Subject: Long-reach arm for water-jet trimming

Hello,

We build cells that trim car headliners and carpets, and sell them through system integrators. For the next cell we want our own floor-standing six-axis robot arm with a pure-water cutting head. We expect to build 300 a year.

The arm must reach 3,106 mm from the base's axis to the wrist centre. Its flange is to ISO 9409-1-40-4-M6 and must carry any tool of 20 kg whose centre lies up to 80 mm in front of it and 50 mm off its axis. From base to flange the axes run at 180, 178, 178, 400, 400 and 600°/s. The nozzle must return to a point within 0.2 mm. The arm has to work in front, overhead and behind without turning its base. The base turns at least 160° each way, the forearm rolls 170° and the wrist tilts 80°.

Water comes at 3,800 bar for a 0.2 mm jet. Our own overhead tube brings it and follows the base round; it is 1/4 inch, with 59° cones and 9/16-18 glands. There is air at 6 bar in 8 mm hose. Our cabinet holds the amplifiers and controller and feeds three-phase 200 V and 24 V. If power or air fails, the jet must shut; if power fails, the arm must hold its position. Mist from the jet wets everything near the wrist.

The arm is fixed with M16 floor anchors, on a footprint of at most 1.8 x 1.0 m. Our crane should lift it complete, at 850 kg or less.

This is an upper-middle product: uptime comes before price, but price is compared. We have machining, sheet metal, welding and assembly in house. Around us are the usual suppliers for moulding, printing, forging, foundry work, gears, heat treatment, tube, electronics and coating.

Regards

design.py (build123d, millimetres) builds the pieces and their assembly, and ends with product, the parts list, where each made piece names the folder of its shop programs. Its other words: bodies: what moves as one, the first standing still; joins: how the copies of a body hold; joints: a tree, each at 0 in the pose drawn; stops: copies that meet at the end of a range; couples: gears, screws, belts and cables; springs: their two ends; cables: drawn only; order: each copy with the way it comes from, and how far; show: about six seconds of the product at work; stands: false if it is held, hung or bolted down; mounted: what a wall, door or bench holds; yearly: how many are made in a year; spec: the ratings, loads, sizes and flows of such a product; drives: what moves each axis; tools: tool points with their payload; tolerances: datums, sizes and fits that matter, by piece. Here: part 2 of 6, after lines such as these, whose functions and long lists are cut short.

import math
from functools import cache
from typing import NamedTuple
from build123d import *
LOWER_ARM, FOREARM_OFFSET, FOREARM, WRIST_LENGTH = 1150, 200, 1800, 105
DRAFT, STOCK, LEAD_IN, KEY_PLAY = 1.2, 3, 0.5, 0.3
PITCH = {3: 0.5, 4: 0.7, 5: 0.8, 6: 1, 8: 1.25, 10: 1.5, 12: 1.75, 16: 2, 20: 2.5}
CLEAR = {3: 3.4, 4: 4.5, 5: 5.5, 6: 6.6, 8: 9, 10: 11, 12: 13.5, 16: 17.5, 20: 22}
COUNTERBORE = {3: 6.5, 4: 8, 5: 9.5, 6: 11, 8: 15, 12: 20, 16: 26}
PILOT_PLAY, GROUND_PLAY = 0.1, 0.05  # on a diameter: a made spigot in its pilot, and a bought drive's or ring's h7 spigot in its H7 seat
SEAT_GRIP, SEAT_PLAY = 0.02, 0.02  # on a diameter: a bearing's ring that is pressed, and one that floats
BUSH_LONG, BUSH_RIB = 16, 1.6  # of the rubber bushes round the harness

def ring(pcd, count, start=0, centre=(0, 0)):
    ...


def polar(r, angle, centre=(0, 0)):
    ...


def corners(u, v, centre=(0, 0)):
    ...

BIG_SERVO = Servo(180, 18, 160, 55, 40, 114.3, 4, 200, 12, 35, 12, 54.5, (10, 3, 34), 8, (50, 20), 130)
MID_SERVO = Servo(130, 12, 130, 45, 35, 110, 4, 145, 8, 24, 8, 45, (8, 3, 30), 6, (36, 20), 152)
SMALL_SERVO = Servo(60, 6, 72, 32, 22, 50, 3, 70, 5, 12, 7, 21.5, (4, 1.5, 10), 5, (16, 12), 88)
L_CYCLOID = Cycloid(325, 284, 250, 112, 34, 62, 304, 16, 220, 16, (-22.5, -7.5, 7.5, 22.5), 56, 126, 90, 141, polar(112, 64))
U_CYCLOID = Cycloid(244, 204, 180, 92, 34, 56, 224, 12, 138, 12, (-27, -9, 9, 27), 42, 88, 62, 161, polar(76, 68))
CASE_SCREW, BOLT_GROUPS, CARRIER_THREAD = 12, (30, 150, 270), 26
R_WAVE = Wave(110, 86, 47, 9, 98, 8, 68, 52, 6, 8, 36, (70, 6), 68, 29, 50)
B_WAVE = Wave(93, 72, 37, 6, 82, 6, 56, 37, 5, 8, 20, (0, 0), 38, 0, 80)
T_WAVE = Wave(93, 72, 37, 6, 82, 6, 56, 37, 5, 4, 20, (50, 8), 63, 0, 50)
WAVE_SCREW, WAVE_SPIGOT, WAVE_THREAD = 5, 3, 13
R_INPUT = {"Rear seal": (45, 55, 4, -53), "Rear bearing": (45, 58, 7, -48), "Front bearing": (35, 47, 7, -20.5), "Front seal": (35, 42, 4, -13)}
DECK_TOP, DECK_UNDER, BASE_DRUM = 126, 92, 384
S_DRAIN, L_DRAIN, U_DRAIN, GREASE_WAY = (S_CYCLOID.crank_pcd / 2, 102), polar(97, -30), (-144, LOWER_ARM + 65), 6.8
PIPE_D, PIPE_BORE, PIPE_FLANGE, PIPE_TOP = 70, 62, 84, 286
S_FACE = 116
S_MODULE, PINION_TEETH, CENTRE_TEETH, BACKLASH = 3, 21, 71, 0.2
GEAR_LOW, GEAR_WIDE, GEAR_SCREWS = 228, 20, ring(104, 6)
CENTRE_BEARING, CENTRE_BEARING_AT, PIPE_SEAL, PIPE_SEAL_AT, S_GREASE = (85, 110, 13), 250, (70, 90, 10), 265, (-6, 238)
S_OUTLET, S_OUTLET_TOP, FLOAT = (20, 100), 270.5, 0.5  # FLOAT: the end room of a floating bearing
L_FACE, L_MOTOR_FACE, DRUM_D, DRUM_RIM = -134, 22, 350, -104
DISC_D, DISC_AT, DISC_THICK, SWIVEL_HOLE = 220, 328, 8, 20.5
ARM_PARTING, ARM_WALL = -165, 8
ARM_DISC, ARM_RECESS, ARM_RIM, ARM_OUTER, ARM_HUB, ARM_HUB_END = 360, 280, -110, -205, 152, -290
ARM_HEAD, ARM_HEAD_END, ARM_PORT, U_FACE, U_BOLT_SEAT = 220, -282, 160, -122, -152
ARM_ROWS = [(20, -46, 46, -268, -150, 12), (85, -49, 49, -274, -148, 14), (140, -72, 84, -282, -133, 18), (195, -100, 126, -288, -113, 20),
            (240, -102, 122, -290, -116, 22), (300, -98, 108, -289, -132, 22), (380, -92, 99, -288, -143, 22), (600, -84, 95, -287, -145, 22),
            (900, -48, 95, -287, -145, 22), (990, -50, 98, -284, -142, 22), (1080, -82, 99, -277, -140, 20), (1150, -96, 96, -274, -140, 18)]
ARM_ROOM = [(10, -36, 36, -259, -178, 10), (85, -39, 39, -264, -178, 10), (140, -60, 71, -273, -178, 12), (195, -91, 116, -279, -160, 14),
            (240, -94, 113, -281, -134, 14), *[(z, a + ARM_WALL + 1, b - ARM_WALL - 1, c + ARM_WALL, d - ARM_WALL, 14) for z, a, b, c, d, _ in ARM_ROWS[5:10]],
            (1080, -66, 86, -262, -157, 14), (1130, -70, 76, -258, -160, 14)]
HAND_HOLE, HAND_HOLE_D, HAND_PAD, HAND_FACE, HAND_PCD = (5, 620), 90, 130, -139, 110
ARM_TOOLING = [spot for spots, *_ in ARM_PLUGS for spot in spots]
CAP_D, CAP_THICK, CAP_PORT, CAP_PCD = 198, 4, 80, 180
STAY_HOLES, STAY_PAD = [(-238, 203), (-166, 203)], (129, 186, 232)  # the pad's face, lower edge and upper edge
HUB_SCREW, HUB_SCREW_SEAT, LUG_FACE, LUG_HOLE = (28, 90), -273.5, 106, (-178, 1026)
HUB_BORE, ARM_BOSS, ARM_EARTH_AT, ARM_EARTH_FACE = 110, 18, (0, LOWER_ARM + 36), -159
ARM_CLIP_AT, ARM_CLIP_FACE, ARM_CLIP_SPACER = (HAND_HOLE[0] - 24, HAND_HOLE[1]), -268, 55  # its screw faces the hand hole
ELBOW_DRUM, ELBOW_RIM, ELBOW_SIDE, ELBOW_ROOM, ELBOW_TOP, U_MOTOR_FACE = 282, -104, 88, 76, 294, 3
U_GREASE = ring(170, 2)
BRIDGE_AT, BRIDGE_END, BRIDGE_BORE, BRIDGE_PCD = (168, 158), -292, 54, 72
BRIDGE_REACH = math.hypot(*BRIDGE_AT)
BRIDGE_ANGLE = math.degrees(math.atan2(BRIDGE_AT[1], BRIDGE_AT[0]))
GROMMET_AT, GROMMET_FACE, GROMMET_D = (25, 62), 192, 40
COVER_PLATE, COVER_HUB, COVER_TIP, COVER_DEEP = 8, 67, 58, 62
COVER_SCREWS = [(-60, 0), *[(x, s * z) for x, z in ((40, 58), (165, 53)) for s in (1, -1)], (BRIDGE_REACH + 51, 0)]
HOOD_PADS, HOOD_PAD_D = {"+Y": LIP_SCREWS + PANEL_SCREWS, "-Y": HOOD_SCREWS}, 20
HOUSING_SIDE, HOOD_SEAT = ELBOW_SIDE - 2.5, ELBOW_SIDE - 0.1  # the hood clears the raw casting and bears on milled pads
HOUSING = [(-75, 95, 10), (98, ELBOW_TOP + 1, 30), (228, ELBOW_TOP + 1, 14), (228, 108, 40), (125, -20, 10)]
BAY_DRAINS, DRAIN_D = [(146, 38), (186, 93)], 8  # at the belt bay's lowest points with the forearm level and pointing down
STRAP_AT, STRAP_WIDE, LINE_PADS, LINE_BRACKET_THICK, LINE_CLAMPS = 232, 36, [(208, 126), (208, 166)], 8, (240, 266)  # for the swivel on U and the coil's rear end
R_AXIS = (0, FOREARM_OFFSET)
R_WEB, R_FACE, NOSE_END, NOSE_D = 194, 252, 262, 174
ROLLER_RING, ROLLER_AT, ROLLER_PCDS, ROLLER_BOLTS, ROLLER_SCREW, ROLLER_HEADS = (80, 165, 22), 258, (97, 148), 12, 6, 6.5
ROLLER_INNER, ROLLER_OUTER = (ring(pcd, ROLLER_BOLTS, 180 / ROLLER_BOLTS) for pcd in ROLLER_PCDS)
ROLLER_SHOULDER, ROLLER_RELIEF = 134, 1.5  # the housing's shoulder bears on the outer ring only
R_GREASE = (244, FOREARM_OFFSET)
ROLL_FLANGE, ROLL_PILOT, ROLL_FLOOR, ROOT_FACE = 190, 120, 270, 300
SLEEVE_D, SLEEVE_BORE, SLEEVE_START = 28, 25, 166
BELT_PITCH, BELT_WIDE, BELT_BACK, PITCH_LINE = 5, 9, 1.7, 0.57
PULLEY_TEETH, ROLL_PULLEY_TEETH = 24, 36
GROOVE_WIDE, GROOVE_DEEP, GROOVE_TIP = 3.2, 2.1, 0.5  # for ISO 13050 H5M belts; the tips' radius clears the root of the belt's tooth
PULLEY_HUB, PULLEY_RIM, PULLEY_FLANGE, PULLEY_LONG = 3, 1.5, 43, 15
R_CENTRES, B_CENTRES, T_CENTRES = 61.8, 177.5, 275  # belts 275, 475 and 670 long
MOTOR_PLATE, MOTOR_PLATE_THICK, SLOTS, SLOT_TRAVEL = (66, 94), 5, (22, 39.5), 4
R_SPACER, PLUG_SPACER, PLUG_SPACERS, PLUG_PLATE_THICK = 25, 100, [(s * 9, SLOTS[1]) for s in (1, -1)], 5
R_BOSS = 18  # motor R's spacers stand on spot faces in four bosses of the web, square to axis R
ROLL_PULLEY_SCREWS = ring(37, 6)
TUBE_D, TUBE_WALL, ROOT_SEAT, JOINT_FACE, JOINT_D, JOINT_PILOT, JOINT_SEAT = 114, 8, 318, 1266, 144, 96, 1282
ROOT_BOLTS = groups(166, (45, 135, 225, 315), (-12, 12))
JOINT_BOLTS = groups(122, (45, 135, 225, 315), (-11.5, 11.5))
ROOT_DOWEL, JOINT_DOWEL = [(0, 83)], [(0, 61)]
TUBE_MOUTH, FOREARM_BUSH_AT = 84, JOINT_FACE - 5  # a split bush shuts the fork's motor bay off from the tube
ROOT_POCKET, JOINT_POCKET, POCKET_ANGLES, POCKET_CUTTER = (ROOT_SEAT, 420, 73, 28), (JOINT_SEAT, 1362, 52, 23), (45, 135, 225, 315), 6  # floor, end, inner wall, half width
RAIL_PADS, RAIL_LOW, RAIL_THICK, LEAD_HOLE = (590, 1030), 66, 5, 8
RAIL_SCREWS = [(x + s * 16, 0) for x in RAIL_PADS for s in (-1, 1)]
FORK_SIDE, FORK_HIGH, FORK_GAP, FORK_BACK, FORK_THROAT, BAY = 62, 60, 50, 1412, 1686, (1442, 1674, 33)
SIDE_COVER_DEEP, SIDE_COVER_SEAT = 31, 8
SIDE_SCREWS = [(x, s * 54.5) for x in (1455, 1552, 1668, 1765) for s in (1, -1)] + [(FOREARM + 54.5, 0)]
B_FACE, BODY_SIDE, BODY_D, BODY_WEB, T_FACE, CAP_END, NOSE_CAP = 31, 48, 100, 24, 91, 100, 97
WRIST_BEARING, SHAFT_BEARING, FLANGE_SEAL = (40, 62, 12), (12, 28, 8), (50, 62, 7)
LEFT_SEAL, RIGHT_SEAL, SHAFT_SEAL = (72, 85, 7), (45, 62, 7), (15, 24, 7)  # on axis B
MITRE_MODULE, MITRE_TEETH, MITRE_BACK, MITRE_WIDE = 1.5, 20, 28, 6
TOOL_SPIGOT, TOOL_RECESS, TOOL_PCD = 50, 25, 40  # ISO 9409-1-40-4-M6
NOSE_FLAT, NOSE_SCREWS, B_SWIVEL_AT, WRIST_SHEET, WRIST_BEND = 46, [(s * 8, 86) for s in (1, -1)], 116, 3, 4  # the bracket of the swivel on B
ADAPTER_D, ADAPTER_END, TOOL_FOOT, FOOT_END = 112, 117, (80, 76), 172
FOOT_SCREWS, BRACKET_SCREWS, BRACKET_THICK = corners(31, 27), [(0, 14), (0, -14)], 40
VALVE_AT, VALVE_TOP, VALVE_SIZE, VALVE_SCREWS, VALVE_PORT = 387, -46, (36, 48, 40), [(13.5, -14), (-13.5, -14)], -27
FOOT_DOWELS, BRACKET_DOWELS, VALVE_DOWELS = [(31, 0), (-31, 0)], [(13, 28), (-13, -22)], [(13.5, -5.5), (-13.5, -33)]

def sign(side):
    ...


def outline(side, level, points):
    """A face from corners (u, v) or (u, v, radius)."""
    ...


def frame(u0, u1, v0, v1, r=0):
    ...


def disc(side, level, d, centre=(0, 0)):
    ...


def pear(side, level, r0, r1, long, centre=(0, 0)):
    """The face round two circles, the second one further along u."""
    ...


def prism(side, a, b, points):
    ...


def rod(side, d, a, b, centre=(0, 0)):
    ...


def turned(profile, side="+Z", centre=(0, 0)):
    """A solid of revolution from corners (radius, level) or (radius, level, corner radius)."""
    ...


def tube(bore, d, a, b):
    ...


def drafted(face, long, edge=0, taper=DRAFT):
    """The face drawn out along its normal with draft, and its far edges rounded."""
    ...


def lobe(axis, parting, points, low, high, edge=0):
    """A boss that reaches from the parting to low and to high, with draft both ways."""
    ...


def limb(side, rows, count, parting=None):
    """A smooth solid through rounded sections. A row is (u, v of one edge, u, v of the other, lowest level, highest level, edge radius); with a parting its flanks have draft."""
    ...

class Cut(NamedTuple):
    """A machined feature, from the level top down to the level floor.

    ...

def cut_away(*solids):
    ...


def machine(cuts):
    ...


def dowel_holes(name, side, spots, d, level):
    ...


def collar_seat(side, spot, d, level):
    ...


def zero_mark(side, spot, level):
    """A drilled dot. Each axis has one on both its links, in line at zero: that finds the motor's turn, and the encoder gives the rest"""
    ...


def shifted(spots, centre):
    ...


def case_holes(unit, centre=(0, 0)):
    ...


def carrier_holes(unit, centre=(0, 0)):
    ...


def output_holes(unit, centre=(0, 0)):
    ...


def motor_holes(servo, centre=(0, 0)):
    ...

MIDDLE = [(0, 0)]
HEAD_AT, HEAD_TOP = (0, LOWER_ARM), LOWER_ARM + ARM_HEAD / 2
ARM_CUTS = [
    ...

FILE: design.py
    Cut("seat of the screw over the hub", "spot", "-Y", [HUB_SCREW], COUNTERBORE[5], HUB_SCREW_SEAT - STOCK, HUB_SCREW_SEAT),
    Cut("seat of the earth lug", "spot", "-Y", [ARM_EARTH_AT], COUNTERBORE[12], ARM_EARTH_FACE - STOCK, ARM_EARTH_FACE),
    Cut("seats of the bolts U", "spot", "-Y", carrier_holes(U_CYCLOID, HEAD_AT), COUNTERBORE[12], U_BOLT_SEAT - STOCK, U_BOLT_SEAT),
    Cut("bolts L", "drill", "+Y", carrier_holes(L_CYCLOID), CLEAR[16], L_FACE, ARM_PARTING + 1),
    Cut("bolts U", "drill", "+Y", carrier_holes(U_CYCLOID, HEAD_AT), CLEAR[12], U_FACE, U_BOLT_SEAT),
    Cut("cap screws", "tap", "-Y", ring(CAP_PCD, 6, 0, HEAD_AT), 6, ARM_HEAD_END, ARM_HEAD_END + 10),
    Cut("clamping holes", "tap through", "-Y", ARM_TOOLING, 8, -290, -275),
    Cut("clamping holes", "tap through", "+Y", ARM_TOOLING, 8, -127, -158),
    Cut("holes for the shipping stay", "tap through", "+X", STAY_HOLES, 8, STAY_PAD[0] + 1, 108),
    Cut("hole in the lug", "tap", "+X", [LUG_HOLE], 6, LUG_FACE + 1, LUG_FACE - 8),
    Cut("screw over the hub", "tap through", "-Y", [HUB_SCREW], 5, HUB_SCREW_SEAT, HUB_SCREW_SEAT + 11),
    Cut("earth screw", "tap", "-Y", [ARM_EARTH_AT], 6, ARM_EARTH_FACE, ARM_EARTH_FACE + 13),
    Cut("spacer of the clip", "tap", "+Y", [ARM_CLIP_AT], 6, ARM_CLIP_FACE, ARM_CLIP_FACE - 10),
    Cut("grease drain L", "drill", "-Y", [L_DRAIN], GREASE_WAY, ARM_PARTING - 2, L_FACE),
    Cut("its plug", "tap", "-Y", [L_DRAIN], 8, ARM_PARTING - 2, ARM_PARTING + 11, was=GREASE_WAY),
    Cut("grease way from carrier U", "blind", "+Y", [(0, U_DRAIN[1])], GREASE_WAY - 0.8, U_FACE, U_DRAIN[0]),
    Cut("grease drain U", "blind", "+Z", [(0, U_DRAIN[0])], GREASE_WAY, HEAD_TOP, U_DRAIN[1] - 4),
    Cut("its plug", "tap", "+Z", [(0, U_DRAIN[0])], 8, HEAD_TOP, HEAD_TOP - 14, was=GREASE_WAY),
    collar_seat("+Y", L_CYCLOID.dowel, 10, L_FACE),
    collar_seat("+Y", *shifted([U_CYCLOID.dowel], HEAD_AT), 10, U_FACE),
    dowel_holes("dowel L", "+Y", [L_CYCLOID.dowel], 10, L_FACE),
    dowel_holes("dowel U", "+Y", shifted([U_CYCLOID.dowel], HEAD_AT), 10, U_FACE),
    zero_mark("+X", (-120, 0), 179),
    zero_mark("-X", (-146, LOWER_ARM), -109.5),
]


def arm_limb(rows, parting=None):
    return limb("+Y", [(x0, z, x1, z, y0, y1, r) for z, x0, x1, y0, y1, r in rows], 34, parting)


@cache
def arm_outside():
    r, hub, head, slope = ARM_DISC / 2, ARM_HUB / 2, ARM_HEAD / 2, math.tan(math.radians(DRAFT))
    case, out, boss = L_CYCLOID.body / 2, L_CYCLOID.out / 2 - STOCK, U_CYCLOID.out / 2
    end, top = ARM_HUB_END - STOCK, ARM_HEAD_END - STOCK
    with BuildPart() as arm:
        add(turned([(0, ARM_RIM), (r - 1.3, ARM_RIM, 2), (r, ARM_PARTING), (r - 1, ARM_OUTER, 18), (ARM_RECESS / 2 + 3, ARM_OUTER, 8), (ARM_RECESS / 2, ARM_PARTING - 2, 6),
                    (hub + 3, ARM_PARTING - 2, 6), (hub + 3 + slope * (end - ARM_PARTING), end), (0, end)], "+Y"))
        add(turned([(0, top), (head - 2.8, top, 2), (head, ARM_PARTING), (head - 0.8, U_FACE - 12, 6), (boss + 9, U_FACE - 12), (boss + 8.4, U_FACE + 4 + STOCK), (0, U_FACE + 4 + STOCK)], "+Y", HEAD_AT))
        add(arm_limb(ARM_ROWS, ARM_PARTING))
        add(drafted(disc("+Y", ARM_PARTING + 8, HAND_PAD, HAND_HOLE), HAND_FACE + STOCK - ARM_PARTING - 8))
        add(lobe("Y", ARM_PARTING, frame(90, LUG_FACE, 1012, 1040, 5), -190, -140, 3))  # lug under the head
        add(lobe("Y", ARM_PARTING, frame(119, *STAY_PAD, 2), -268, -122))
        cut_away(turned([(0, ARM_RIM + 1), (L_CYCLOID.flange / 2, ARM_RIM + 1), (L_CYCLOID.flange / 2 - 0.3, ARM_RIM - 5), (case, ARM_RIM - 5), (case - 0.5, L_FACE + 7), (out, L_FACE + 7), (out - 0.2, L_FACE + STOCK), (0, L_FACE + STOCK)], "+Y"),
                 turned([(0, U_FACE + 8), (boss - STOCK, U_FACE + 8), (boss - STOCK - 0.2, U_FACE + STOCK), (0, U_FACE + STOCK)], "+Y", HEAD_AT))
    return arm.part


@cache
def arm_room():
    head, port = ARM_HEAD / 2 - 12, ARM_PORT / 2
    with BuildPart() as room:
        add(arm_limb(ARM_ROOM))
        add(turned([(0, -174), (62, -174, 8), (62, -278, 4), (HUB_BORE / 2, -282), (HUB_BORE / 2, -304), (0, -304)], "+Y"))
        add(turned([(0, U_BOLT_SEAT - 2), (head, U_BOLT_SEAT - 2, 8), (head, -264, 6), (port, -264), (port, -296), (0, -296)], "+Y", HEAD_AT))
        add(rod("+Y", HAND_HOLE_D, -170, HAND_FACE + 14, HAND_HOLE))
        cut_away(rod("+Y", ARM_BOSS, ARM_CLIP_FACE - 15, ARM_CLIP_FACE, ARM_CLIP_AT), rod("+Y", ARM_BOSS, ARM_EARTH_FACE - 2, U_BOLT_SEAT, ARM_EARTH_AT))
    return room.part


@cache
def make_lower_arm():
    with BuildPart() as arm:
        add(arm_outside())
        cut_away(arm_room())
        machine(ARM_CUTS)
    return arm.part


U_FLANGE = U_FACE + U_CYCLOID.back
R_FLANGE = R_FACE - R_WAVE.length
R_MOTOR_AT = (0, FOREARM_OFFSET + R_CENTRES)
R_MOTOR_FACE = R_WEB - R_SPACER - MOTOR_PLATE_THICK
R_SPACERS = corners(SLOTS[1], SLOTS[0], R_MOTOR_AT)
BRIDGE_SCREWS = ring(BRIDGE_PCD, 4, 45 + BRIDGE_ANGLE, BRIDGE_AT)
SIDE_PADS = {"+Y": HOOD_PADS["+Y"] + LINE_PADS, "-Y": HOOD_PADS["-Y"]}
ELBOW_CUTS = [
    Cut("room for the case flange", "spot", "-Y", MIDDLE, U_CYCLOID.flange + 2, ELBOW_RIM, U_FLANGE, was=U_CYCLOID.body - 8),
    Cut("case pilot", "seat", "-Y", MIDDLE, U_CYCLOID.body, U_FLANGE, U_FACE + U_CYCLOID.length + 1, was=U_CYCLOID.body - 10, lead=True),
    Cut("case bolts", "tap", "-Y", case_holes(U_CYCLOID), CASE_SCREW, U_FLANGE, U_FLANGE + 26),
    Cut("end of the bridge", "face", "-Y", [BRIDGE_AT], 104, BRIDGE_END - STOCK, BRIDGE_END, was=BRIDGE_BORE - 6),
    Cut("plate screws", "tap", "-Y", BRIDGE_SCREWS, 6, BRIDGE_END, BRIDGE_END + 14),
    Cut("pad of motor U", "flat", "+Y", MIDDLE, (148, 148), U_MOTOR_FACE + STOCK, U_MOTOR_FACE),
    Cut("pilot of motor U", "seat", "+Y", MIDDLE, MID_SERVO.pilot, U_MOTOR_FACE, -22, was=102, lead=True),
    Cut("bolts of motor U", "tap", "+Y", motor_holes(MID_SERVO), 8, U_MOTOR_FACE, U_MOTOR_FACE - 15),
    Cut("grease ports", "tap through", "+Y", U_GREASE, 8, 1, -22),
    Cut("nose", "face", "+X", [R_AXIS], NOSE_D + 12, NOSE_END + 6, NOSE_END, was=100),
    Cut("pilot of the roller ring", "seat", "+X", [R_AXIS], ROLLER_RING[1] + GROUND_PLAY, NOSE_END, ROLLER_AT, was=100, lead=True),
    Cut("room for gear R", "spot", "+X", [R_AXIS], R_WAVE.flange + 3, ROLLER_AT, R_FLANGE, was=R_WAVE.pilot[0] - 6),
    Cut("relief for the inner ring", "spot", "+X", [R_AXIS], ROLLER_SHOULDER, ROLLER_AT, ROLLER_AT - ROLLER_RELIEF, was=R_WAVE.flange + 3),
    Cut("pilot of gear R", "seat", "+X", [R_AXIS], R_WAVE.pilot[0], R_FLANGE, R_WEB, was=R_WAVE.pilot[0] - 6, lead=True),
    Cut("screws of gear R", "tap through", "+X", case_holes(R_WAVE, R_AXIS), WAVE_SCREW, R_FLANGE, R_WEB),
    Cut("screws of the roller ring", "tap", "+X", shifted(ROLLER_OUTER, R_AXIS), ROLLER_SCREW, ROLLER_AT, ROLLER_AT - 22),
    Cut("seats of motor R", "spot", "-X", R_SPACERS, COUNTERBORE[6], R_WEB - STOCK, R_WEB),
    Cut("spacers of motor R", "tap", "-X", R_SPACERS, 4, R_WEB, R_WEB + 7.5),
    *[cut for side, spots in HOOD_PADS.items() for s in [sign(side)] for cut in (
        Cut("side pads", "spot", side, SIDE_PADS[side], HOOD_PAD_D + 6, s * (HOOD_SEAT + STOCK), s * HOOD_SEAT),
        Cut("hood screws", "tap through", side, spots, 5, s * HOOD_SEAT, s * ELBOW_ROOM),
        Cut("grease port R", "tap through", side, [R_GREASE], 8, s * NOSE_D / 2, s * (R_WAVE.flange / 2 - 2)))],
    Cut("screws of the line bracket", "tap", "+Y", LINE_PADS, 6, HOOD_SEAT, HOOD_SEAT - 14),
    Cut("drains", "drill", "+Y", BAY_DRAINS, DRAIN_D, HOUSING_SIDE, ELBOW_ROOM),
    zero_mark("-X", (-92, 0), -139),
    zero_mark("-Z", (NOSE_END - 8, 0), FOREARM_OFFSET - NOSE_D / 2),
]


@cache
def elbow_drum():
    r = ELBOW_DRUM / 2
    return turned([(0, ELBOW_RIM), (r - 2.4, ELBOW_RIM, 4), (r, 0), (r - 2, ELBOW_SIDE + 2, 6), (0, ELBOW_SIDE + 2)], "+Y")


@cache
def elbow_outside():
    big, small = U_CYCLOID.flange / 2 - 2, U_CYCLOID.body / 2 - STOCK
    with BuildPart() as elbow:
        add(lobe("Y", 0, HOUSING, -HOUSING_SIDE, HOUSING_SIDE, 6))
        add([drafted(disc(side, sign(side) * (HOOD_SEAT - 5), HOOD_PAD_D, spot), 7) for side, spots in SIDE_PADS.items() for spot in spots])
        add(rod("+X", NOSE_D, 205, NOSE_END + 10, R_AXIS) & lobe("Y", 0, frame(190, NOSE_END + 5, 100, 300), -100, 100))
        add(drafted(disc("-Y", -60, 100, BRIDGE_AT), STOCK - BRIDGE_END - 60))
        add(elbow_drum())
        cut_away(turned([(0, ELBOW_RIM - 1), (big, ELBOW_RIM - 1), (big - 0.9, U_FLANGE - STOCK), (small, U_FLANGE - STOCK), (small - 1.2, -22, 6), (51.6, -22), (51, 0), (51.2, 1),
                         (123, 1, 8), (125, ELBOW_SIDE + 3), (0, ELBOW_SIDE + 3)], "+Y"))
        add(drafted(outline("+Y", 0.5, frame(-68, 68, -68, 68, 12)), U_MOTOR_FACE + STOCK - 0.5).cut(turned([(0, 0), (51, 0), (51.3, 8), (0, 8)], "+Y")))
    return elbow.part


def belt_bay():
    return lobe("Y", 0, [(-110, 60), (-110, 200, 20), (60, 330, 20), (R_WEB + 5, 330), (R_WEB + 5, 92, 20), (110, -12)], -ELBOW_ROOM, ELBOW_ROOM)


@cache
def elbow_room():
    """The belt bay, open to the hood, with the ways through the bridge and the nose."""
    wave = R_WAVE.flange / 2 - 1.5
    with BuildPart() as room:
        add(belt_bay())
        cut_away(prism("+X", R_WEB, R_WEB + 10, frame(-100, 100, 0, ELBOW_TOP + 2)), elbow_drum())
        cut_away(*[drafted(disc("-X", R_WEB, R_BOSS, spot), STOCK) for spot in R_SPACERS])
        add(rod("+Y", BRIDGE_BORE, BRIDGE_END - 14, -ELBOW_ROOM + 6, BRIDGE_AT))
        add(turned([(0, R_WEB - 5), (R_WAVE.pilot[0] / 2 - STOCK, R_WEB - 5), (R_WAVE.pilot[0] / 2 - STOCK, R_FLANGE + STOCK), (wave, R_FLANGE + STOCK), (wave, NOSE_END + 14), (0, NOSE_END + 14)], "+X", R_AXIS))
        add(rod("+X", GROMMET_D, 150, 235, GROMMET_AT))
    return room.part


@cache
def make_elbow_housing():
    with BuildPart() as elbow:
        add(elbow_outside())
        cut_away(elbow_room())
        machine(ELBOW_CUTS)
    return elbow.part


def dome(face, deep, bevel, edge):
    """A cover's skin on a face: drafted flanks, a bevel and rounded edges."""
    way = Axis((0, 0, 0), face.normal_at())
    solid = drafted(face, deep, taper=2)
    solid = solid.chamfer(bevel, None, solid.faces().sort_by(way)[-1].edges())
    return solid.fillet(edge, [e for group in solid.edges().group_by(way)[1:] for e in group if abs(e.tangent_at(0.5).dot(way.direction)) < 1e-6])


# The elbow cover's joint face is z = 0; X runs from axis U to the bridge.
COVER_SEAT = 14
ELBOW_COVER_CUTS = [
    Cut("joint face", "flat", "-Z", [(BRIDGE_REACH / 2 - 8, 0)], (400, 180), -STOCK, 0),
    Cut("screw pockets", "spot", "+Z", COVER_SCREWS, 16, COVER_DEEP + 1, COVER_SEAT),
    Cut("screws", "drill", "+Z", COVER_SCREWS, CLEAR[5], COVER_SEAT, 0),
]


@cache
def elbow_cover_outside():
    return dome(pear("+Z", -STOCK, COVER_HUB, COVER_TIP, BRIDGE_REACH), COVER_DEEP + STOCK, 20, 12)


@cache
def elbow_cover_room():
    with BuildPart() as room:
        add(dome(pear("+Z", -STOCK - 5, COVER_HUB - 6, COVER_TIP - 6, BRIDGE_REACH), COVER_DEEP + STOCK, 18, 7))
        cut_away(*[rod("+Z", 26, -20, COVER_DEEP, s) for s in COVER_SCREWS])
    return room.part


@cache
def make_elbow_cover():
    with BuildPart() as cover:
        add(elbow_cover_outside())
        cut_away(elbow_cover_room())
        machine(ELBOW_COVER_CUTS)
    return cover.part


def bolt_pockets(floor, end, inside, half):
    """Four cored pockets for pairs of bolt heads, between the ribs of a cone."""
    return [prism("+X", floor + 2, end, frame(inside, inside + 45, -half, half, 5)).rotate(Axis.X, a) for a in POCKET_ANGLES]


def bolt_seats(floor, end, inside, half):
    """The pockets' floors are milled from the side. On its washer a bolt's 17 kN bear on them with 150 MPa."""
    return [prism("+Y", inside, inside + 45, frame(floor, floor + POCKET_CUTTER, -half, half, POCKET_CUTTER / 2)).rotate(Axis.X, a) for a in POCKET_ANGLES]


TUBE_CUTS = [
    Cut("root face", "face", "-X", MIDDLE, ROLL_FLANGE + 12, ROOT_FACE - 6, ROOT_FACE, was=ROLL_PILOT - 12),
    Cut("root pilot", "seat", "-X", MIDDLE, ROLL_PILOT, ROOT_FACE, ROOT_FACE + 5, was=ROLL_PILOT - 8, lead=True),
    Cut("root bolts", "drill", "-X", ROOT_BOLTS, CLEAR[8], ROOT_FACE, ROOT_SEAT + STOCK),
    dowel_holes("root dowel", "-X", ROOT_DOWEL, 6, ROOT_FACE),
    Cut("front face", "face", "+X", MIDDLE, JOINT_D + 12, JOINT_FACE + 6, JOINT_FACE, was=80),
    Cut("front pilot", "seat", "+X", MIDDLE, JOINT_PILOT, JOINT_FACE, JOINT_FACE - 5, was=84, lead=True),
    Cut("fork bolts", "tap", "+X", JOINT_BOLTS, 8, JOINT_FACE, JOINT_FACE - 20),
    dowel_holes("fork dowel", "+X", JOINT_DOWEL, 6, JOINT_FACE),
    Cut("rail screws", "tap", "+Z", RAIL_SCREWS, 6, RAIL_LOW, RAIL_LOW - 10),
    Cut("way for the solenoid's lead", "drill", "+Z", [(RAIL_PADS[0], 0)], LEAD_HOLE, RAIL_LOW, TUBE_D / 2 - TUBE_WALL - 2),
    Cut("weep hole behind the bush", "drill", "-Z", [(FOREARM_BUSH_AT - BUSH_LONG - 2, 0)], 5, -JOINT_D / 2, 1 - TUBE_MOUTH / 2),
]


@cache
def tube_outside():
    r, root, front = TUBE_D / 2, ROLL_FLANGE / 2, JOINT_D / 2
    with BuildPart() as forearm:
        add(turned([(0, ROOT_FACE - 10), (root, ROOT_FACE - 10), (root, 326, 30), (r + 6, 415, 100), (r, 475, 200), (r, 1205, 60), (front, 1242, 15), (front, JOINT_FACE + 10), (0, JOINT_FACE + 10)], "+X"))
        add(lobe("Z", 0, frame(ROOT_FACE - 5, JOINT_FACE + 5, -110, 110), -110, 110), mode=Mode.INTERSECT)
        for x in RAIL_PADS:
            add(drafted(outline("+Z", 45, frame(x - 32, x + 32, -17, 17, 10)), RAIL_LOW - 45, 2))
    return forearm.part


@cache
def tube_room():
    r = TUBE_D / 2 - TUBE_WALL
    return turned([(0, ROOT_FACE - 20), (57, ROOT_FACE - 20), (57, 310), (63, 330, 10), (62, 375, 40), (r + 3, 420, 80), (r, 475, 100), (r, 1215, 40), (TUBE_MOUTH / 2, 1245), (TUBE_MOUTH / 2, JOINT_FACE + 20), (0, JOINT_FACE + 20)], "+X")


@cache
def make_forearm_tube():
    with BuildPart() as forearm:
        add(tube_outside())
        cut_away(tube_room(), *bolt_pockets(*ROOT_POCKET))
        cut_away(*bolt_seats(*ROOT_POCKET))
        machine(TUBE_CUTS)
    return forearm.part


B_AXIS = (FOREARM, 0)
B_MOTOR_AT, T_MOTOR_AT = (FOREARM - B_CENTRES, 0), (FOREARM - T_CENTRES, 0)
SLEEVE_CLIPS = [(1470, 40), (1650, 40)]
FORK_CUTS = [
    *[cut for side, s, motor in (("+Y", 1, B_MOTOR_AT), ("-Y", -1, T_MOTOR_AT)) for cut in (
        Cut("cover face", "flat", side, [(1630, 0)], (490, 150), s * (FORK_SIDE + 5), s * FORK_SIDE),
        Cut("bore on B", "seat", side, [B_AXIS], B_WAVE.body, s * FORK_SIDE, s * FORK_GAP, was=B_WAVE.body - 6, lead=True),
        Cut("screws on B", "tap through", side, case_holes(B_WAVE, B_AXIS), WAVE_SCREW, s * FORK_SIDE, s * FORK_GAP),
        Cut("motor plate", "tap", side, corners(*SLOTS, motor), 4, s * FORK_SIDE, s * (FORK_SIDE - 8)),
        Cut("cover screws", "tap through", side, SIDE_SCREWS[6:], 4, s * FORK_SIDE, s * FORK_GAP),
        Cut("cover screws", "tap", side, SIDE_SCREWS[:6], 4, s * FORK_SIDE, s * (FORK_SIDE - 10)))],
    Cut("end of the spigot", "face", "-X", MIDDLE, JOINT_D + 12, JOINT_FACE - 10, JOINT_FACE - 4, was=76),
    Cut("bolts", "drill", "-X", JOINT_BOLTS, CLEAR[8], JOINT_FACE - 4, JOINT_SEAT + STOCK),
    dowel_holes("dowel", "-X", JOINT_DOWEL, 6, JOINT_FACE),
    zero_mark("+Z", (FOREARM, -56), FORK_HIGH),
    Cut("clip screws", "tap through", "+Z", SLEEVE_CLIPS, 5, FORK_HIGH, FORK_HIGH - 9),
]


def fork_profile():
    h, end = FORK_HIGH, FOREARM + FORK_HIGH
    return [(1340, -28), (FORK_BACK, -h, 40), (end, -h, h), (end, h, h), (FORK_BACK, h, 40), (1340, 28)]


@cache
def fork_outside():
    h, w, end = FORK_HIGH, FORK_SIDE + 4, FOREARM + FORK_HIGH
    with BuildPart() as fork:
        add(prism("+Y", -80, 80, fork_profile()))
        add(lobe("Z", 0, [(1335, -28), (FORK_BACK - 4, -w, 20), (end + 10, -w), (end + 10, w), (FORK_BACK - 4, w, 20), (1335, 28)], -h - 5, h + 5), mode=Mode.INTERSECT)
        add(turned([(0, JOINT_FACE - 14), (JOINT_D / 2, JOINT_FACE - 14), (JOINT_D / 2, 1296, 25), (56, 1350, 80), (54, 1420), (0, 1420)], "+X") & lobe("Z", 0, frame(JOINT_FACE - 8.5, 1430, -90, 90), -90, 90))
    return fork.part


@cache
def fork_rooms():
    """The motor bay with its windows and the way to the tube; the gap between the cheeks."""
    x0, x1, window = BAY
    with BuildPart() as bay:
        add(prism("+X", x0 - 14, x1 + 2, frame(-46, 46, -FORK_HIGH + 8, FORK_HIGH - 8, 6)))
        add(prism("+Y", -FORK_SIDE - 14, FORK_SIDE + 14, frame(x0, x1, -window, window, 8)))
        add(rod("+X", 84, JOINT_FACE - 20, x0))
    with BuildPart() as gap:
        add(prism("+Z", -FORK_HIGH - 10, FORK_HIGH + 10, frame(FORK_THROAT, FOREARM + 90, -FORK_GAP, FORK_GAP, 5)))
        add(rod("+Y", B_WAVE.body - 6, -FORK_SIDE - 14, FORK_SIDE + 14, B_AXIS))
    return bay.part, gap.part


@cache
def make_fork():
    with BuildPart() as fork:
        add(fork_outside())
        cut_away(*fork_rooms(), *bolt_pockets(*JOINT_POCKET))
        cut_away(*bolt_seats(*JOINT_POCKET))
        machine(FORK_CUTS)
        r = (JOINT_PILOT - PILOT_PLAY) / 2
        cut_away(turned([(r - LEAD_IN, JOINT_FACE - 4), (r, JOINT_FACE - 4 + LEAD_IN), (r, JOINT_FACE), (JOINT_D, JOINT_FACE), (JOINT_D, JOINT_FACE - 4)], "+X"))
    return fork.part


# A side cover's joint face is z = 0, and x is that of the forearm.
SIDE_COVER_CUTS = [
    Cut("joint face", "flat", "-Z", [(1636, 0)], (480, 150), -STOCK, 0),
    Cut("screw pockets", "spot", "+Z", SIDE_SCREWS, COUNTERBORE[4], SIDE_COVER_DEEP, SIDE_COVER_SEAT),
    Cut("screws", "drill", "+Z", SIDE_SCREWS, CLEAR[4], SIDE_COVER_SEAT, 0),
]


def side_cover_face(level, inset):
    h, back, end = FORK_HIGH - inset, FORK_BACK + 2 + inset, FOREARM + FORK_HIGH - inset
    return outline("+Z", level, [(back, -h, 38 - inset), (end, -h, h), (end, h, h), (back, h, 38 - inset)])


@cache
def side_cover_outside():
    return dome(side_cover_face(-STOCK, 0), SIDE_COVER_DEEP + STOCK, 18, 8)

@cache
def side_cover_room():
    return dome(side_cover_face(-STOCK - 5, 11), SIDE_COVER_DEEP + STOCK + 1.5, 11, 4)


@cache
def make_side_cover():
    with BuildPart() as cover:
        add(side_cover_outside())
        cut_away(side_cover_room())
        machine(SIDE_COVER_CUTS)
    return cover.part


T_FLANGE, WRIST_BEARING_END = T_FACE - T_WAVE.length, BODY_SIDE - RIGHT_SEAL[2]
WRIST_CUTS = [
    Cut("left face", "face", "+Y", MIDDLE, BODY_D + 14, BODY_SIDE + 5, BODY_SIDE, was=60),
    Cut("room for gear B", "spot", "+Y", MIDDLE, B_WAVE.body + 3, BODY_SIDE, B_FACE, was=0),
    Cut("seal seat", "seat", "+Y", MIDDLE, LEFT_SEAL[1], BODY_SIDE, BODY_SIDE - LEFT_SEAL[2], was=B_WAVE.body + 3, lead=True),
    Cut("pilot of gear B", "seat", "+Y", MIDDLE, B_WAVE.spigot, B_FACE, BODY_WEB - STOCK, lead=True),
    Cut("screws of gear B", "drill", "+Y", output_holes(B_WAVE), CLEAR[5], B_FACE, BODY_WEB - STOCK),
    Cut("right face", "face", "-Y", MIDDLE, BODY_D + 14, -BODY_SIDE - 5, -BODY_SIDE, was=50),
    Cut("seat of bearing and seal", "seat", "-Y", MIDDLE, WRIST_BEARING[1] - SEAT_GRIP, -BODY_SIDE, WRIST_BEARING[2] - WRIST_BEARING_END, was=56, lead=True),
    Cut("seat of the screws", "spot", "-Y", MIDDLE, 50, BODY_WEB - STOCK, BODY_WEB),
    Cut("front face", "face", "+X", MIDDLE, BODY_D + 10, T_FLANGE + 5, T_FLANGE, was=40),
    Cut("pilot of gear T", "seat", "+X", MIDDLE, T_WAVE.pilot[0], T_FLANGE, T_FLANGE - 9, was=44, lead=True),
    Cut("screws of gear T", "tap", "+X", case_holes(T_WAVE), WAVE_SCREW, T_FLANGE, T_FLANGE - 11),
    *[Cut("grease port of the mitre gears", "tap through", side, MIDDLE, 8, sign(side) * BODY_D / 2, sign(side) * 26) for side in ("+Z", "-Z")],
    zero_mark("+Z", (0, -40), BODY_D / 2),
]


@cache
def wrist_outside():
    with BuildPart() as wrist:
        add([rod("+Y", BODY_D, -BODY_SIDE - 10, BODY_SIDE + 10), rod("+X", T_WAVE.flange + 1, 0, T_FLANGE + 10)])
        add(lobe("Z", 0, frame(-60, T_FLANGE + 4, -BODY_SIDE - 4, BODY_SIDE + 4), -60, 60), mode=Mode.INTERSECT)
    return wrist.part


@cache
def wrist_rooms():
    with BuildPart() as gears:
        add([rod("+Y", 56, -BODY_SIDE - 14, BODY_WEB - 2), rod("+X", 42, 0, T_FLANGE + 14)])
    return gears.part, rod("+Y", B_WAVE.body - 3, B_FACE + STOCK, BODY_SIDE + 14)


@cache
def make_wrist_body():
    with BuildPart() as wrist:
        add(wrist_outside())
        cut_away(*wrist_rooms())
        machine(WRIST_CUTS)
    return wrist.part


# ================================================================ turned pieces, each about its own z
def involute_gear(module, teeth):
    """The section of a 20 degree spur gear, with a tooth on +x."""
    pitch, pressure = module * teeth / 2, math.radians(20)
    base, tip, root = pitch * math.cos(pressure), pitch + module, pitch - 1.25 * module
    unrolled = lambda r: math.tan(a := math.acos(min(base / r, 1))) - a
    half = lambda r: math.degrees((math.pi * module - BACKLASH) / (4 * pitch) + unrolled(pitch) - unrolled(r))
    start = max(base, root + 0.3 * module)
    radii = [start + (tip - start) * k / 4 for k in range(5)]
    foot = half(start) + math.degrees(0.12 * module / root) * (base < root)
    edges = []
    for k in range(teeth):
        at = lambda r, angle: Vector(*polar(r, angle + 360 * k / teeth))
        edges += [Edge.make_line(at(root, -foot), at(start, -half(start))), Edge.make_spline([at(r, -half(r)) for r in radii]),
                  Edge.make_three_point_arc(at(tip, -half(tip)), at(tip, 0), at(tip, half(tip))), Edge.make_spline([at(r, half(r)) for r in radii[::-1]]),
                  Edge.make_line(at(start, half(start)), at(root, foot)), Edge.make_three_point_arc(at(root, foot), at(root, 180 / teeth), at(root, 360 / teeth - foot))]
    return Face(Wire(edges))


def keyway(servo, a, b):
    """The keyway of a hub on that motor's shaft, toward +x."""
    return prism("+Z", a, b, frame(0, servo.shaft / 2 + servo.key[1] + KEY_PLAY, -servo.key[0] / 2, servo.key[0] / 2))


def lathe_part(profile, cuts=()):
    with BuildPart() as piece:
        with BuildSketch(Plane.XZ):
            Polygon(*profile, align=None)
        revolve(axis=Axis.Z)
        if cuts:
            machine(cuts)
    return piece.part


C = LEAD_IN
PIPE = [(PIPE_BORE / 2 + 3, -6), (PIPE_FLANGE / 2, -6), (PIPE_FLANGE / 2, 0), (PIPE_D / 2 + 0.04, 0), (PIPE_D / 2 + 0.04, S_FACE - DECK_UNDER), (PIPE_D / 2 - 0.05, S_FACE - DECK_UNDER + 1),
        (PIPE_D / 2 - 0.05, PIPE_TOP - DECK_UNDER - 3), (PIPE_D / 2 - 1, PIPE_TOP - DECK_UNDER), (PIPE_BORE / 2 + 2, PIPE_TOP - DECK_UNDER), (PIPE_BORE / 2, PIPE_TOP - DECK_UNDER - 2), (PIPE_BORE / 2, -3)]


def make_cable_pipe():
    return lathe_part(PIPE)


CENTRE_BORE, CENTRE_JOURNAL, CENTRE_SHOULDER = 76, CENTRE_BEARING[0] + SEAT_GRIP, CENTRE_BEARING_AT - GEAR_LOW
CENTRE_TIP, CENTRE_END = S_MODULE * (CENTRE_TEETH + 2) / 2, CENTRE_SHOULDER + CENTRE_BEARING[2]
CENTRE_BLANK = [(CENTRE_BORE / 2 + C, 0), (CENTRE_TIP, 0), (CENTRE_TIP, GEAR_WIDE), (45, GEAR_WIDE), (45, CENTRE_SHOULDER), (CENTRE_JOURNAL / 2, CENTRE_SHOULDER),
                (CENTRE_JOURNAL / 2, CENTRE_END - C), (CENTRE_JOURNAL / 2 - C, CENTRE_END), (CENTRE_BORE / 2, CENTRE_END), (CENTRE_BORE / 2, C)]
CENTRE_CUTS = [Cut("screws", "drill", "+Z", GEAR_SCREWS, CLEAR[5], GEAR_WIDE, 0), Cut("heads", "spot", "+Z", GEAR_SCREWS, COUNTERBORE[5], GEAR_WIDE, GEAR_WIDE - 6)]


def toothed(blank, teeth, wide):
    """The blank with its teeth cut from z = 0 to wide."""
    rim = S_MODULE * (teeth - 4)
    with BuildPart() as gear:
        add(turned(blank))
        cut_away(tube(rim, 2 * rim, 0, wide))
        add(Solid.extrude(involute_gear(S_MODULE, teeth), (0, 0, wide)).cut(rod("+Z", rim, 0, wide)))
    return gear.part


def make_centre_gear():
    with BuildPart() as gear:
        add(toothed(CENTRE_BLANK, CENTRE_TEETH, GEAR_WIDE))
        machine(CENTRE_CUTS)
    return gear.part


PINION_WIDE, PINION_LONG, PINION_TIP = GEAR_WIDE + 4, BIG_SERVO.end - BIG_SERVO.shoulder + 0.5, S_MODULE * (PINION_TEETH + 2) / 2
PINION_BLANK = [(BIG_SERVO.shaft / 2 + C, 0), (PINION_TIP, 0), (PINION_TIP, PINION_WIDE), (26, PINION_WIDE), (26, PINION_LONG), (BIG_SERVO.shaft / 2 + C, PINION_LONG),
                (BIG_SERVO.shaft / 2, PINION_LONG - C), (BIG_SERVO.shaft / 2, C)]


def make_pinion():
    with BuildPart() as pinion:
        add(toothed(PINION_BLANK, PINION_TEETH, PINION_WIDE))
        cut_away(keyway(BIG_SERVO, 0, PINION_LONG))
    return pinion.part


class Post(NamedTuple):
    af: float
    long: float
    stud: int
    stud_long: float
    screw: int

    @property
    def end(self):
        r, root = self.stud / 2, round(self.stud / 2 - 0.75 * PITCH[self.stud], 1)
        return [(root, -self.stud_long), (r, r - root - self.stud_long), (r, -POST_RELIEF), (root, -POST_RELIEF), (root, 0)]

    @property
    def cuts(self):
        return [Cut("screw", "tap", "+Z", MIDDLE, self.screw, self.long, self.long - 16)]


POST_RELIEF = 4
L_POST = Post(17, DISC_AT - L_MOTOR_FACE - BIG_SERVO.flange, BIG_SERVO.screw, 36, 8)
U_POST = Post(13, STRAP_AT - U_MOTOR_FACE - MID_SERVO.flange, MID_SERVO.screw, 25, 6)


@cache
def make_post(size=L_POST):
    with BuildPart() as post:
        with BuildSketch():
            RegularPolygon(size.af / 2, 6, major_radius=False)
        extrude(amount=size.long)
        add(turned([(0, -size.stud_long), *size.end, (0, 0)]))
        machine(size.cuts)
    return post.part


def make_elbow_post():
    return make_post(U_POST)


# The roll flange's z is the forearm's x.
ROLLER_END, ROLL_SPIGOT, V_RING_AT = ROLLER_AT + ROLLER_RING[2], ROLL_PILOT - PILOT_PLAY, NOSE_END + 0.5
ROLL_PROFILE = [(R_WAVE.spigot / 2 + C, R_FACE), (ROLLER_RING[0] / 2 - 0.01 - C, R_FACE), (ROLLER_RING[0] / 2 - 0.01, R_FACE + C), (ROLLER_RING[0] / 2 - 0.01, ROLLER_END), (56, ROLLER_END), (56, ROLLER_END + 2),
                (ROLL_FLANGE / 2 - 1, ROLLER_END + 2), (ROLL_FLANGE / 2, ROLLER_END + 3), (ROLL_FLANGE / 2, ROOT_FACE), (ROLL_SPIGOT / 2, ROOT_FACE), (ROLL_SPIGOT / 2, ROOT_FACE + 4 - C),
                (ROLL_SPIGOT / 2 - C, ROOT_FACE + 4), (33, ROOT_FACE + 4), (33, ROLL_FLOOR), (SLEEVE_D / 2 + C, ROLL_FLOOR), (SLEEVE_D / 2, ROLL_FLOOR - C), (SLEEVE_D / 2, R_FACE + WAVE_SPIGOT + 0.5),
                (R_WAVE.spigot / 2, R_FACE + WAVE_SPIGOT + 0.5), (R_WAVE.spigot / 2, R_FACE + C)]
ROLL_CUTS = [
    Cut("screws of the roller ring", "drill", "+Z", ROLLER_INNER, CLEAR[ROLLER_SCREW], ROOT_FACE + 4, ROLLER_END),
    Cut("their heads", "spot", "+Z", ROLLER_INNER, COUNTERBORE[ROLLER_SCREW], ROOT_FACE + 4, ROOT_FACE - 4),
    Cut("screws of gear R", "drill", "+Z", output_holes(R_WAVE), CLEAR[6], ROLL_FLOOR, R_FACE),
    Cut("root bolts", "tap through", "+Z", ROOT_BOLTS, 8, ROOT_FACE, ROLLER_END + 2),
    dowel_holes("root dowel", "+Z", ROOT_DOWEL, 6, ROOT_FACE),
    zero_mark("-Y", (0, ROOT_FACE - 9), -ROLL_FLANGE / 2),
]


def make_roll_flange():
    return lathe_part(ROLL_PROFILE, ROLL_CUTS)


BARB_AT, BARB_D = R_FACE + WAVE_SPIGOT + 0.3, SLEEVE_D + 0.7  # it snaps in behind the roll flange
SLEEVE = [(SLEEVE_BORE / 2 + C, SLEEVE_START), (SLEEVE_D / 2 - 0.4, SLEEVE_START), (SLEEVE_D / 2 - 0.1, SLEEVE_START + 1), (SLEEVE_D / 2 - 0.1, BARB_AT - 3), (BARB_D / 2, BARB_AT - 0.5), (BARB_D / 2, BARB_AT), (SLEEVE_D / 2, BARB_AT),
          (SLEEVE_D / 2, ROLL_FLOOR), (17, ROLL_FLOOR), (17, ROLL_FLOOR + 3), (SLEEVE_BORE / 2 + 2, ROLL_FLOOR + 3), (SLEEVE_BORE / 2, ROLL_FLOOR + 1), (SLEEVE_BORE / 2, SLEEVE_START + 1)]


def make_cable_sleeve():
    return lathe_part(SLEEVE)


def pulley_radius(teeth):
    return teeth * BELT_PITCH / (2 * math.pi) - PITCH_LINE


def groove_centres(teeth):
    """Of the groove on +x: the centres of its round floor and of the rounded tips on both sides, which run into the floor and the rim."""
    r = pulley_radius(teeth)
    floor, tip, apart = r - GROOVE_DEEP + GROOVE_WIDE / 2, r - GROOVE_TIP, GROOVE_WIDE / 2 + GROOVE_TIP
    angle = math.degrees(math.acos((floor ** 2 + tip ** 2 - apart ** 2) / (2 * floor * tip)))
    return Vector(floor, 0), [Vector(*polar(tip, s * angle)) for s in (1, -1)]


def groove_line(teeth, off=0):
    """Tip, floor and tip of that groove, or the line so far off them."""
    floor, tips = groove_centres(teeth)
    left, right = ([tip + toward.normalized() * (GROOVE_TIP + off) for toward in (tip, tip.normalized() + (floor - tip).normalized(), floor - tip)] for tip in tips)
    return [Edge.make_three_point_arc(*arc) for arc in (left, (left[2], floor - Vector(GROOVE_WIDE / 2 - off, 0), right[2]), right[::-1])]


def belt_grooves(teeth, a, b):
    line, outward = groove_line(teeth), Vector(GROOVE_DEEP, 0)
    start, end = line[0] @ 0, line[-1] @ 1
    mouth = Wire.make_polygon([end, end + outward, start + outward, start], close=False)
    groove = Solid.extrude(Pos(0, 0, a) * Face(Wire([*line, *mouth.edges()])), (0, 0, b - a))
    return [groove.rotate(Axis.Z, 360 * k / teeth) for k in range(teeth)]


TEETH_START = PULLEY_HUB + PULLEY_RIM
PULLEY = [(SMALL_SERVO.shaft / 2 + 0.3, 0), (11, 0), (11, PULLEY_HUB), (PULLEY_FLANGE / 2, PULLEY_HUB), (PULLEY_FLANGE / 2, TEETH_START), (pulley_radius(PULLEY_TEETH), TEETH_START),
          (pulley_radius(PULLEY_TEETH), PULLEY_LONG), (SMALL_SERVO.shaft / 2, PULLEY_LONG), (SMALL_SERVO.shaft / 2, 0.3)]


@cache
def make_pulley():
    with BuildPart() as pulley:
        add(lathe_part(PULLEY))
        cut_away(keyway(SMALL_SERVO, 0, PULLEY_LONG), *belt_grooves(PULLEY_TEETH, TEETH_START, PULLEY_LONG))
    return pulley.part


ROLL_PULLEY_LONG, ROLL_PULLEY_WEB, HOLLOW_SHAFT = 14, 10, R_INPUT["Rear bearing"][0]
ROLL_PULLEY = [(R_WAVE.hollow / 2, 0), (pulley_radius(ROLL_PULLEY_TEETH), 0), (pulley_radius(ROLL_PULLEY_TEETH), ROLL_PULLEY_LONG), (HOLLOW_SHAFT / 2 + C, ROLL_PULLEY_LONG),
               (HOLLOW_SHAFT / 2, ROLL_PULLEY_LONG - C), (HOLLOW_SHAFT / 2, ROLL_PULLEY_WEB), (R_WAVE.hollow / 2, ROLL_PULLEY_WEB)]
ROLL_PULLEY_CUTS = [Cut("screws", "drill", "-Z", ROLL_PULLEY_SCREWS, CLEAR[3], 0, ROLL_PULLEY_WEB)]


def make_roll_pulley():
    with BuildPart() as pulley:
        add(lathe_part(ROLL_PULLEY, ROLL_PULLEY_CUTS))
        cut_away(*belt_grooves(ROLL_PULLEY_TEETH, 0, ROLL_PULLEY_LONG))
    return pulley.part


# Trunnion, cross shaft and mitre gear have the wrist centre as origin.
SHAFT_END = SMALL_SERVO.end - SMALL_SERVO.shoulder
PULLEY_AT = FORK_SIDE + SMALL_SERVO.shoulder
SHIM = (12, 16, 1)
SHAFT_BEARINGS = (MITRE_BACK + SHIM[2], PULLEY_AT - SHIM[2] - SHAFT_BEARING[2])
COLLAR = (SHAFT_BEARINGS[0] + SHAFT_BEARING[2], SHAFT_BEARINGS[1])
TRUNNION_END, TRUNNION_SPIGOT, TRUNNION_SEAT = FORK_SIDE + B_WAVE.rim, B_WAVE.body - PILOT_PLAY, SHAFT_BEARING[1] + SEAT_PLAY
# The outer rings slide in their seats. The inner bearing takes the mitre gear's thrust; a wave washer, 1.5 lower than it is free, loads the outer one with 60 N.
WAVE_WASHER, SHAFT_SEAL_AT = (22, 27.6, 1.5), COLLAR[0] + 10
WASHER_SEAT = COLLAR[1] - WAVE_WASHER[2]
JOURNAL = WRIST_BEARING[0] - SEAT_PLAY  # the bearing floats on it; gear B's own bearing locates the wrist
TRUNNION = [(TRUNNION_SEAT / 2 + C, SHAFT_BEARINGS[0]), (JOURNAL / 2 - C, SHAFT_BEARINGS[0]), (JOURNAL / 2, SHAFT_BEARINGS[0] + C), (JOURNAL / 2, WRIST_BEARING_END + FLOAT),
            (RIGHT_SEAL[0] / 2 - C, WRIST_BEARING_END + FLOAT), (RIGHT_SEAL[0] / 2, WRIST_BEARING_END + FLOAT + 1), (RIGHT_SEAL[0] / 2, FORK_GAP),
            (TRUNNION_SPIGOT / 2 - C, FORK_GAP), (TRUNNION_SPIGOT / 2, FORK_GAP + C), (TRUNNION_SPIGOT / 2, FORK_SIDE), (B_WAVE.flange / 2, FORK_SIDE), (B_WAVE.flange / 2, TRUNNION_END),
            (TRUNNION_SEAT / 2 + C, TRUNNION_END), (TRUNNION_SEAT / 2, TRUNNION_END - C), (TRUNNION_SEAT / 2, WASHER_SEAT), (SHAFT_SEAL[1] / 2, WASHER_SEAT), (SHAFT_SEAL[1] / 2, COLLAR[0]), (TRUNNION_SEAT / 2, COLLAR[0]),
            (TRUNNION_SEAT / 2, SHAFT_BEARINGS[0] + C)]
TRUNNION_CUTS = [Cut("screws", "drill", "+Z", case_holes(B_WAVE), CLEAR[WAVE_SCREW], TRUNNION_END, FORK_SIDE)]


def make_trunnion():
    return lathe_part(TRUNNION, TRUNNION_CUTS)


SHAFT_ENDS = (MITRE_BACK - SHAFT_END, PULLEY_AT + SHAFT_END)
SHAFT_KEYS = (MITRE_BACK - 7, PULLEY_AT + 7)
HUB_SEAT, RING_SEAT = (SMALL_SERVO.shaft - SEAT_PLAY) / 2, (SHAFT_BEARING[0] + SEAT_GRIP / 2) / 2
CROSS_SHAFT = [(0, SHAFT_ENDS[0]), (HUB_SEAT - C, SHAFT_ENDS[0]), (HUB_SEAT, SHAFT_ENDS[0] + C), (HUB_SEAT, SHAFT_BEARINGS[0]), (RING_SEAT, SHAFT_BEARINGS[0] + C), (RING_SEAT, COLLAR[0]), (SHAFT_SEAL[0] / 2, COLLAR[0]),
               (SHAFT_SEAL[0] / 2, COLLAR[1] - 1), (SHAFT_SEAL[0] / 2 - C, COLLAR[1]),
               (RING_SEAT, COLLAR[1]), (RING_SEAT, PULLEY_AT - SHIM[2] - C), (HUB_SEAT, PULLEY_AT - SHIM[2]), (HUB_SEAT, SHAFT_ENDS[1] - C), (HUB_SEAT - C, SHAFT_ENDS[1]), (0, SHAFT_ENDS[1])]
CROSS_CUTS = [Cut("gear screw", "tap", "-Z", MIDDLE, 5, SHAFT_ENDS[0], SHAFT_ENDS[0] + 12), Cut("pulley screw", "tap", "+Z", MIDDLE, 5, SHAFT_ENDS[1], SHAFT_ENDS[1] - 12)]


def key_shape(servo, middle, top=0):
    """A round-ended parallel key on +x of a shaft along z."""
    wide, proud, long = servo.key
    r = servo.shaft / 2
    return prism("+X", r + proud - (wide if wide < 6 else wide - 2), r + proud + top, frame(-wide / 2, wide / 2, middle - long / 2, middle + long / 2, wide / 2))


def make_cross_shaft():
    with BuildPart() as shaft:
        add(lathe_part(CROSS_SHAFT, CROSS_CUTS))
        cut_away(*[key_shape(SMALL_SERVO, z) for z in SHAFT_KEYS])
    return shaft.part


# Nose cap, tool flange and adapter: z is the wrist's x.
CAP_START, SEAL_AT = T_FLANGE + T_WAVE.rim, CAP_END - FLANGE_SEAL[2] - 0.5
NOSE = [(T_WAVE.body / 2 + 0.02 + C, CAP_START), (NOSE_CAP / 2, CAP_START), (NOSE_CAP / 2, CAP_END - 1), (NOSE_CAP / 2 - 1, CAP_END), (FLANGE_SEAL[1] / 2 + C, CAP_END), (FLANGE_SEAL[1] / 2, CAP_END - C),
        (FLANGE_SEAL[1] / 2, SEAL_AT), (29, SEAL_AT), (29, T_FACE - 0.5), (T_WAVE.body / 2 + 0.02, T_FACE - 0.5), (T_WAVE.body / 2 + 0.02, CAP_START + C)]
NOSE_CUTS = [Cut("screws", "drill", "+Z", case_holes(T_WAVE), CLEAR[5], CAP_END, CAP_START), Cut("heads", "spot", "+Z", case_holes(T_WAVE), COUNTERBORE[5], CAP_END, CAP_END - 5.5),
             Cut("flat for the bracket", "flat", "+X", [(0, (CAP_START + CAP_END) / 2)], (44, 64), NOSE_CAP / 2, NOSE_FLAT),
             Cut("bracket screws", "tap through", "+X", NOSE_SCREWS, 5, NOSE_FLAT, T_WAVE.body / 2 - 2), zero_mark("-X", (0, CAP_END - 7), -NOSE_CAP / 2)]


def make_nose_cap():
    return lathe_part(NOSE, NOSE_CUTS)


FLANGE_SCREWS, DOWEL_AT, TOOL_SCREWS = [polar(T_WAVE.out_pcd / 2, a) for a in (0, 180, 270)], (0, TOOL_PCD / 2), ring(TOOL_PCD, 4, 45)
TOOL_FLANGE = [(0, T_FACE + WAVE_SPIGOT + 0.5), (T_WAVE.spigot / 2, T_FACE + WAVE_SPIGOT + 0.5), (T_WAVE.spigot / 2, T_FACE + C), (T_WAVE.spigot / 2 + C, T_FACE), (TOOL_SPIGOT / 2, T_FACE), (TOOL_SPIGOT / 2, WRIST_LENGTH - C),
               (TOOL_SPIGOT / 2 - C, WRIST_LENGTH), (TOOL_RECESS / 2 + 0.3, WRIST_LENGTH), (TOOL_RECESS / 2, WRIST_LENGTH - 0.3), (TOOL_RECESS / 2, WRIST_LENGTH - 6), (0, WRIST_LENGTH - 6)]
TOOL_FLANGE_CUTS = [
    Cut("screws of gear T", "drill", "+Z", FLANGE_SCREWS, CLEAR[5], WRIST_LENGTH, T_FACE),
    Cut("their heads", "spot", "+Z", FLANGE_SCREWS, COUNTERBORE[5], WRIST_LENGTH, WRIST_LENGTH - 6),
    Cut("tool screws", "tap through", "+Z", TOOL_SCREWS, 6, WRIST_LENGTH, T_FACE),
    Cut("dowel", "ream", "+Z", [DOWEL_AT], 6, WRIST_LENGTH, T_FACE - 1),
]


def make_tool_flange():
    return lathe_part(TOOL_FLANGE, TOOL_FLANGE_CUTS)


ADAPTER = [(0, WRIST_LENGTH - 4), (TOOL_RECESS / 2 - 0.02 - C, WRIST_LENGTH - 4), (TOOL_RECESS / 2 - 0.02, WRIST_LENGTH - 4 + C), (TOOL_RECESS / 2 - 0.02, WRIST_LENGTH), (ADAPTER_D / 2 - 1, WRIST_LENGTH), (ADAPTER_D / 2, WRIST_LENGTH + 1),
           (ADAPTER_D / 2, ADAPTER_END - 1), (ADAPTER_D / 2 - 1, ADAPTER_END), (0, ADAPTER_END)]
ADAPTER_CUTS = [
    Cut("flange screws", "drill", "+Z", TOOL_SCREWS, CLEAR[6], ADAPTER_END, WRIST_LENGTH),
    Cut("their heads", "spot", "+Z", TOOL_SCREWS, COUNTERBORE[6], ADAPTER_END, ADAPTER_END - 6.5),
    Cut("foot screws", "tap through", "+Z", FOOT_SCREWS, 6, ADAPTER_END, WRIST_LENGTH),
    Cut("dowel", "ream", "+Z", [DOWEL_AT], 6, ADAPTER_END, WRIST_LENGTH - 1),
    collar_seat("+Z", FOOT_DOWELS[1], 5, ADAPTER_END),
    dowel_holes("foot dowels", "+Z", FOOT_DOWELS, 5, ADAPTER_END),
    zero_mark("-X", (0, WRIST_LENGTH + 6), -ADAPTER_D / 2),
]


def make_adapter():
    return lathe_part(ADAPTER, ADAPTER_CUTS)


# ================================================================ cutting head
FOOT_CUTS = [
    Cut("screws to the adapter", "drill", "-Z", FOOT_SCREWS, CLEAR[6], ADAPTER_END, FOOT_END),
    Cut("bracket screws", "drill", "-Z", BRACKET_SCREWS, CLEAR[8], ADAPTER_END, FOOT_END),
    Cut("their heads", "spot", "-Z", BRACKET_SCREWS, COUNTERBORE[8], ADAPTER_END, FOOT_END - 24),
    dowel_holes("dowels to the adapter", "-Z", FOOT_DOWELS, 5, ADAPTER_END),
    dowel_holes("bracket dowels", "+Z", BRACKET_DOWELS, 5, FOOT_END),
]
FOOT_OUTLINE = frame(-TOOL_FOOT[0] / 2, TOOL_FOOT[0] / 2, -TOOL_FOOT[1] / 2, TOOL_FOOT[1] / 2, 4)


def make_tool_foot():
    with BuildPart() as foot:
        extrude(outline("+Z", ADAPTER_END, FOOT_OUTLINE), FOOT_END - ADAPTER_END)
        machine(FOOT_CUTS)
    return foot.part


VALVE_BACK, VALVE_LOW = VALVE_AT - VALVE_SIZE[0] / 2, VALVE_TOP - VALVE_SIZE[2]
BRACKET = [(FOOT_END, 38), (188, 38, 12), (286, VALVE_TOP, 30), (VALVE_BACK, VALVE_TOP), (VALVE_BACK, VALVE_LOW), (260, -105, 14), (182, -32, 10), (FOOT_END, -32)]
BRACKET_CUTS = [
    Cut("foot screws", "tap", "-X", BRACKET_SCREWS, 8, FOOT_END, FOOT_END + 18),
    Cut("valve screws", "tap", "+X", shifted(VALVE_SCREWS, (0, VALVE_TOP)), 6, VALVE_BACK, VALVE_BACK - 16),
    collar_seat("-X", BRACKET_DOWELS[1], 5, FOOT_END),
    collar_seat("+X", shifted(VALVE_DOWELS, (0, VALVE_TOP))[1], 5, VALVE_BACK),
    dowel_holes("foot dowels", "-X", BRACKET_DOWELS, 5, FOOT_END),
    dowel_holes("valve dowels", "+X", shifted(VALVE_DOWELS, (0, VALVE_TOP)), 5, VALVE_BACK),
]
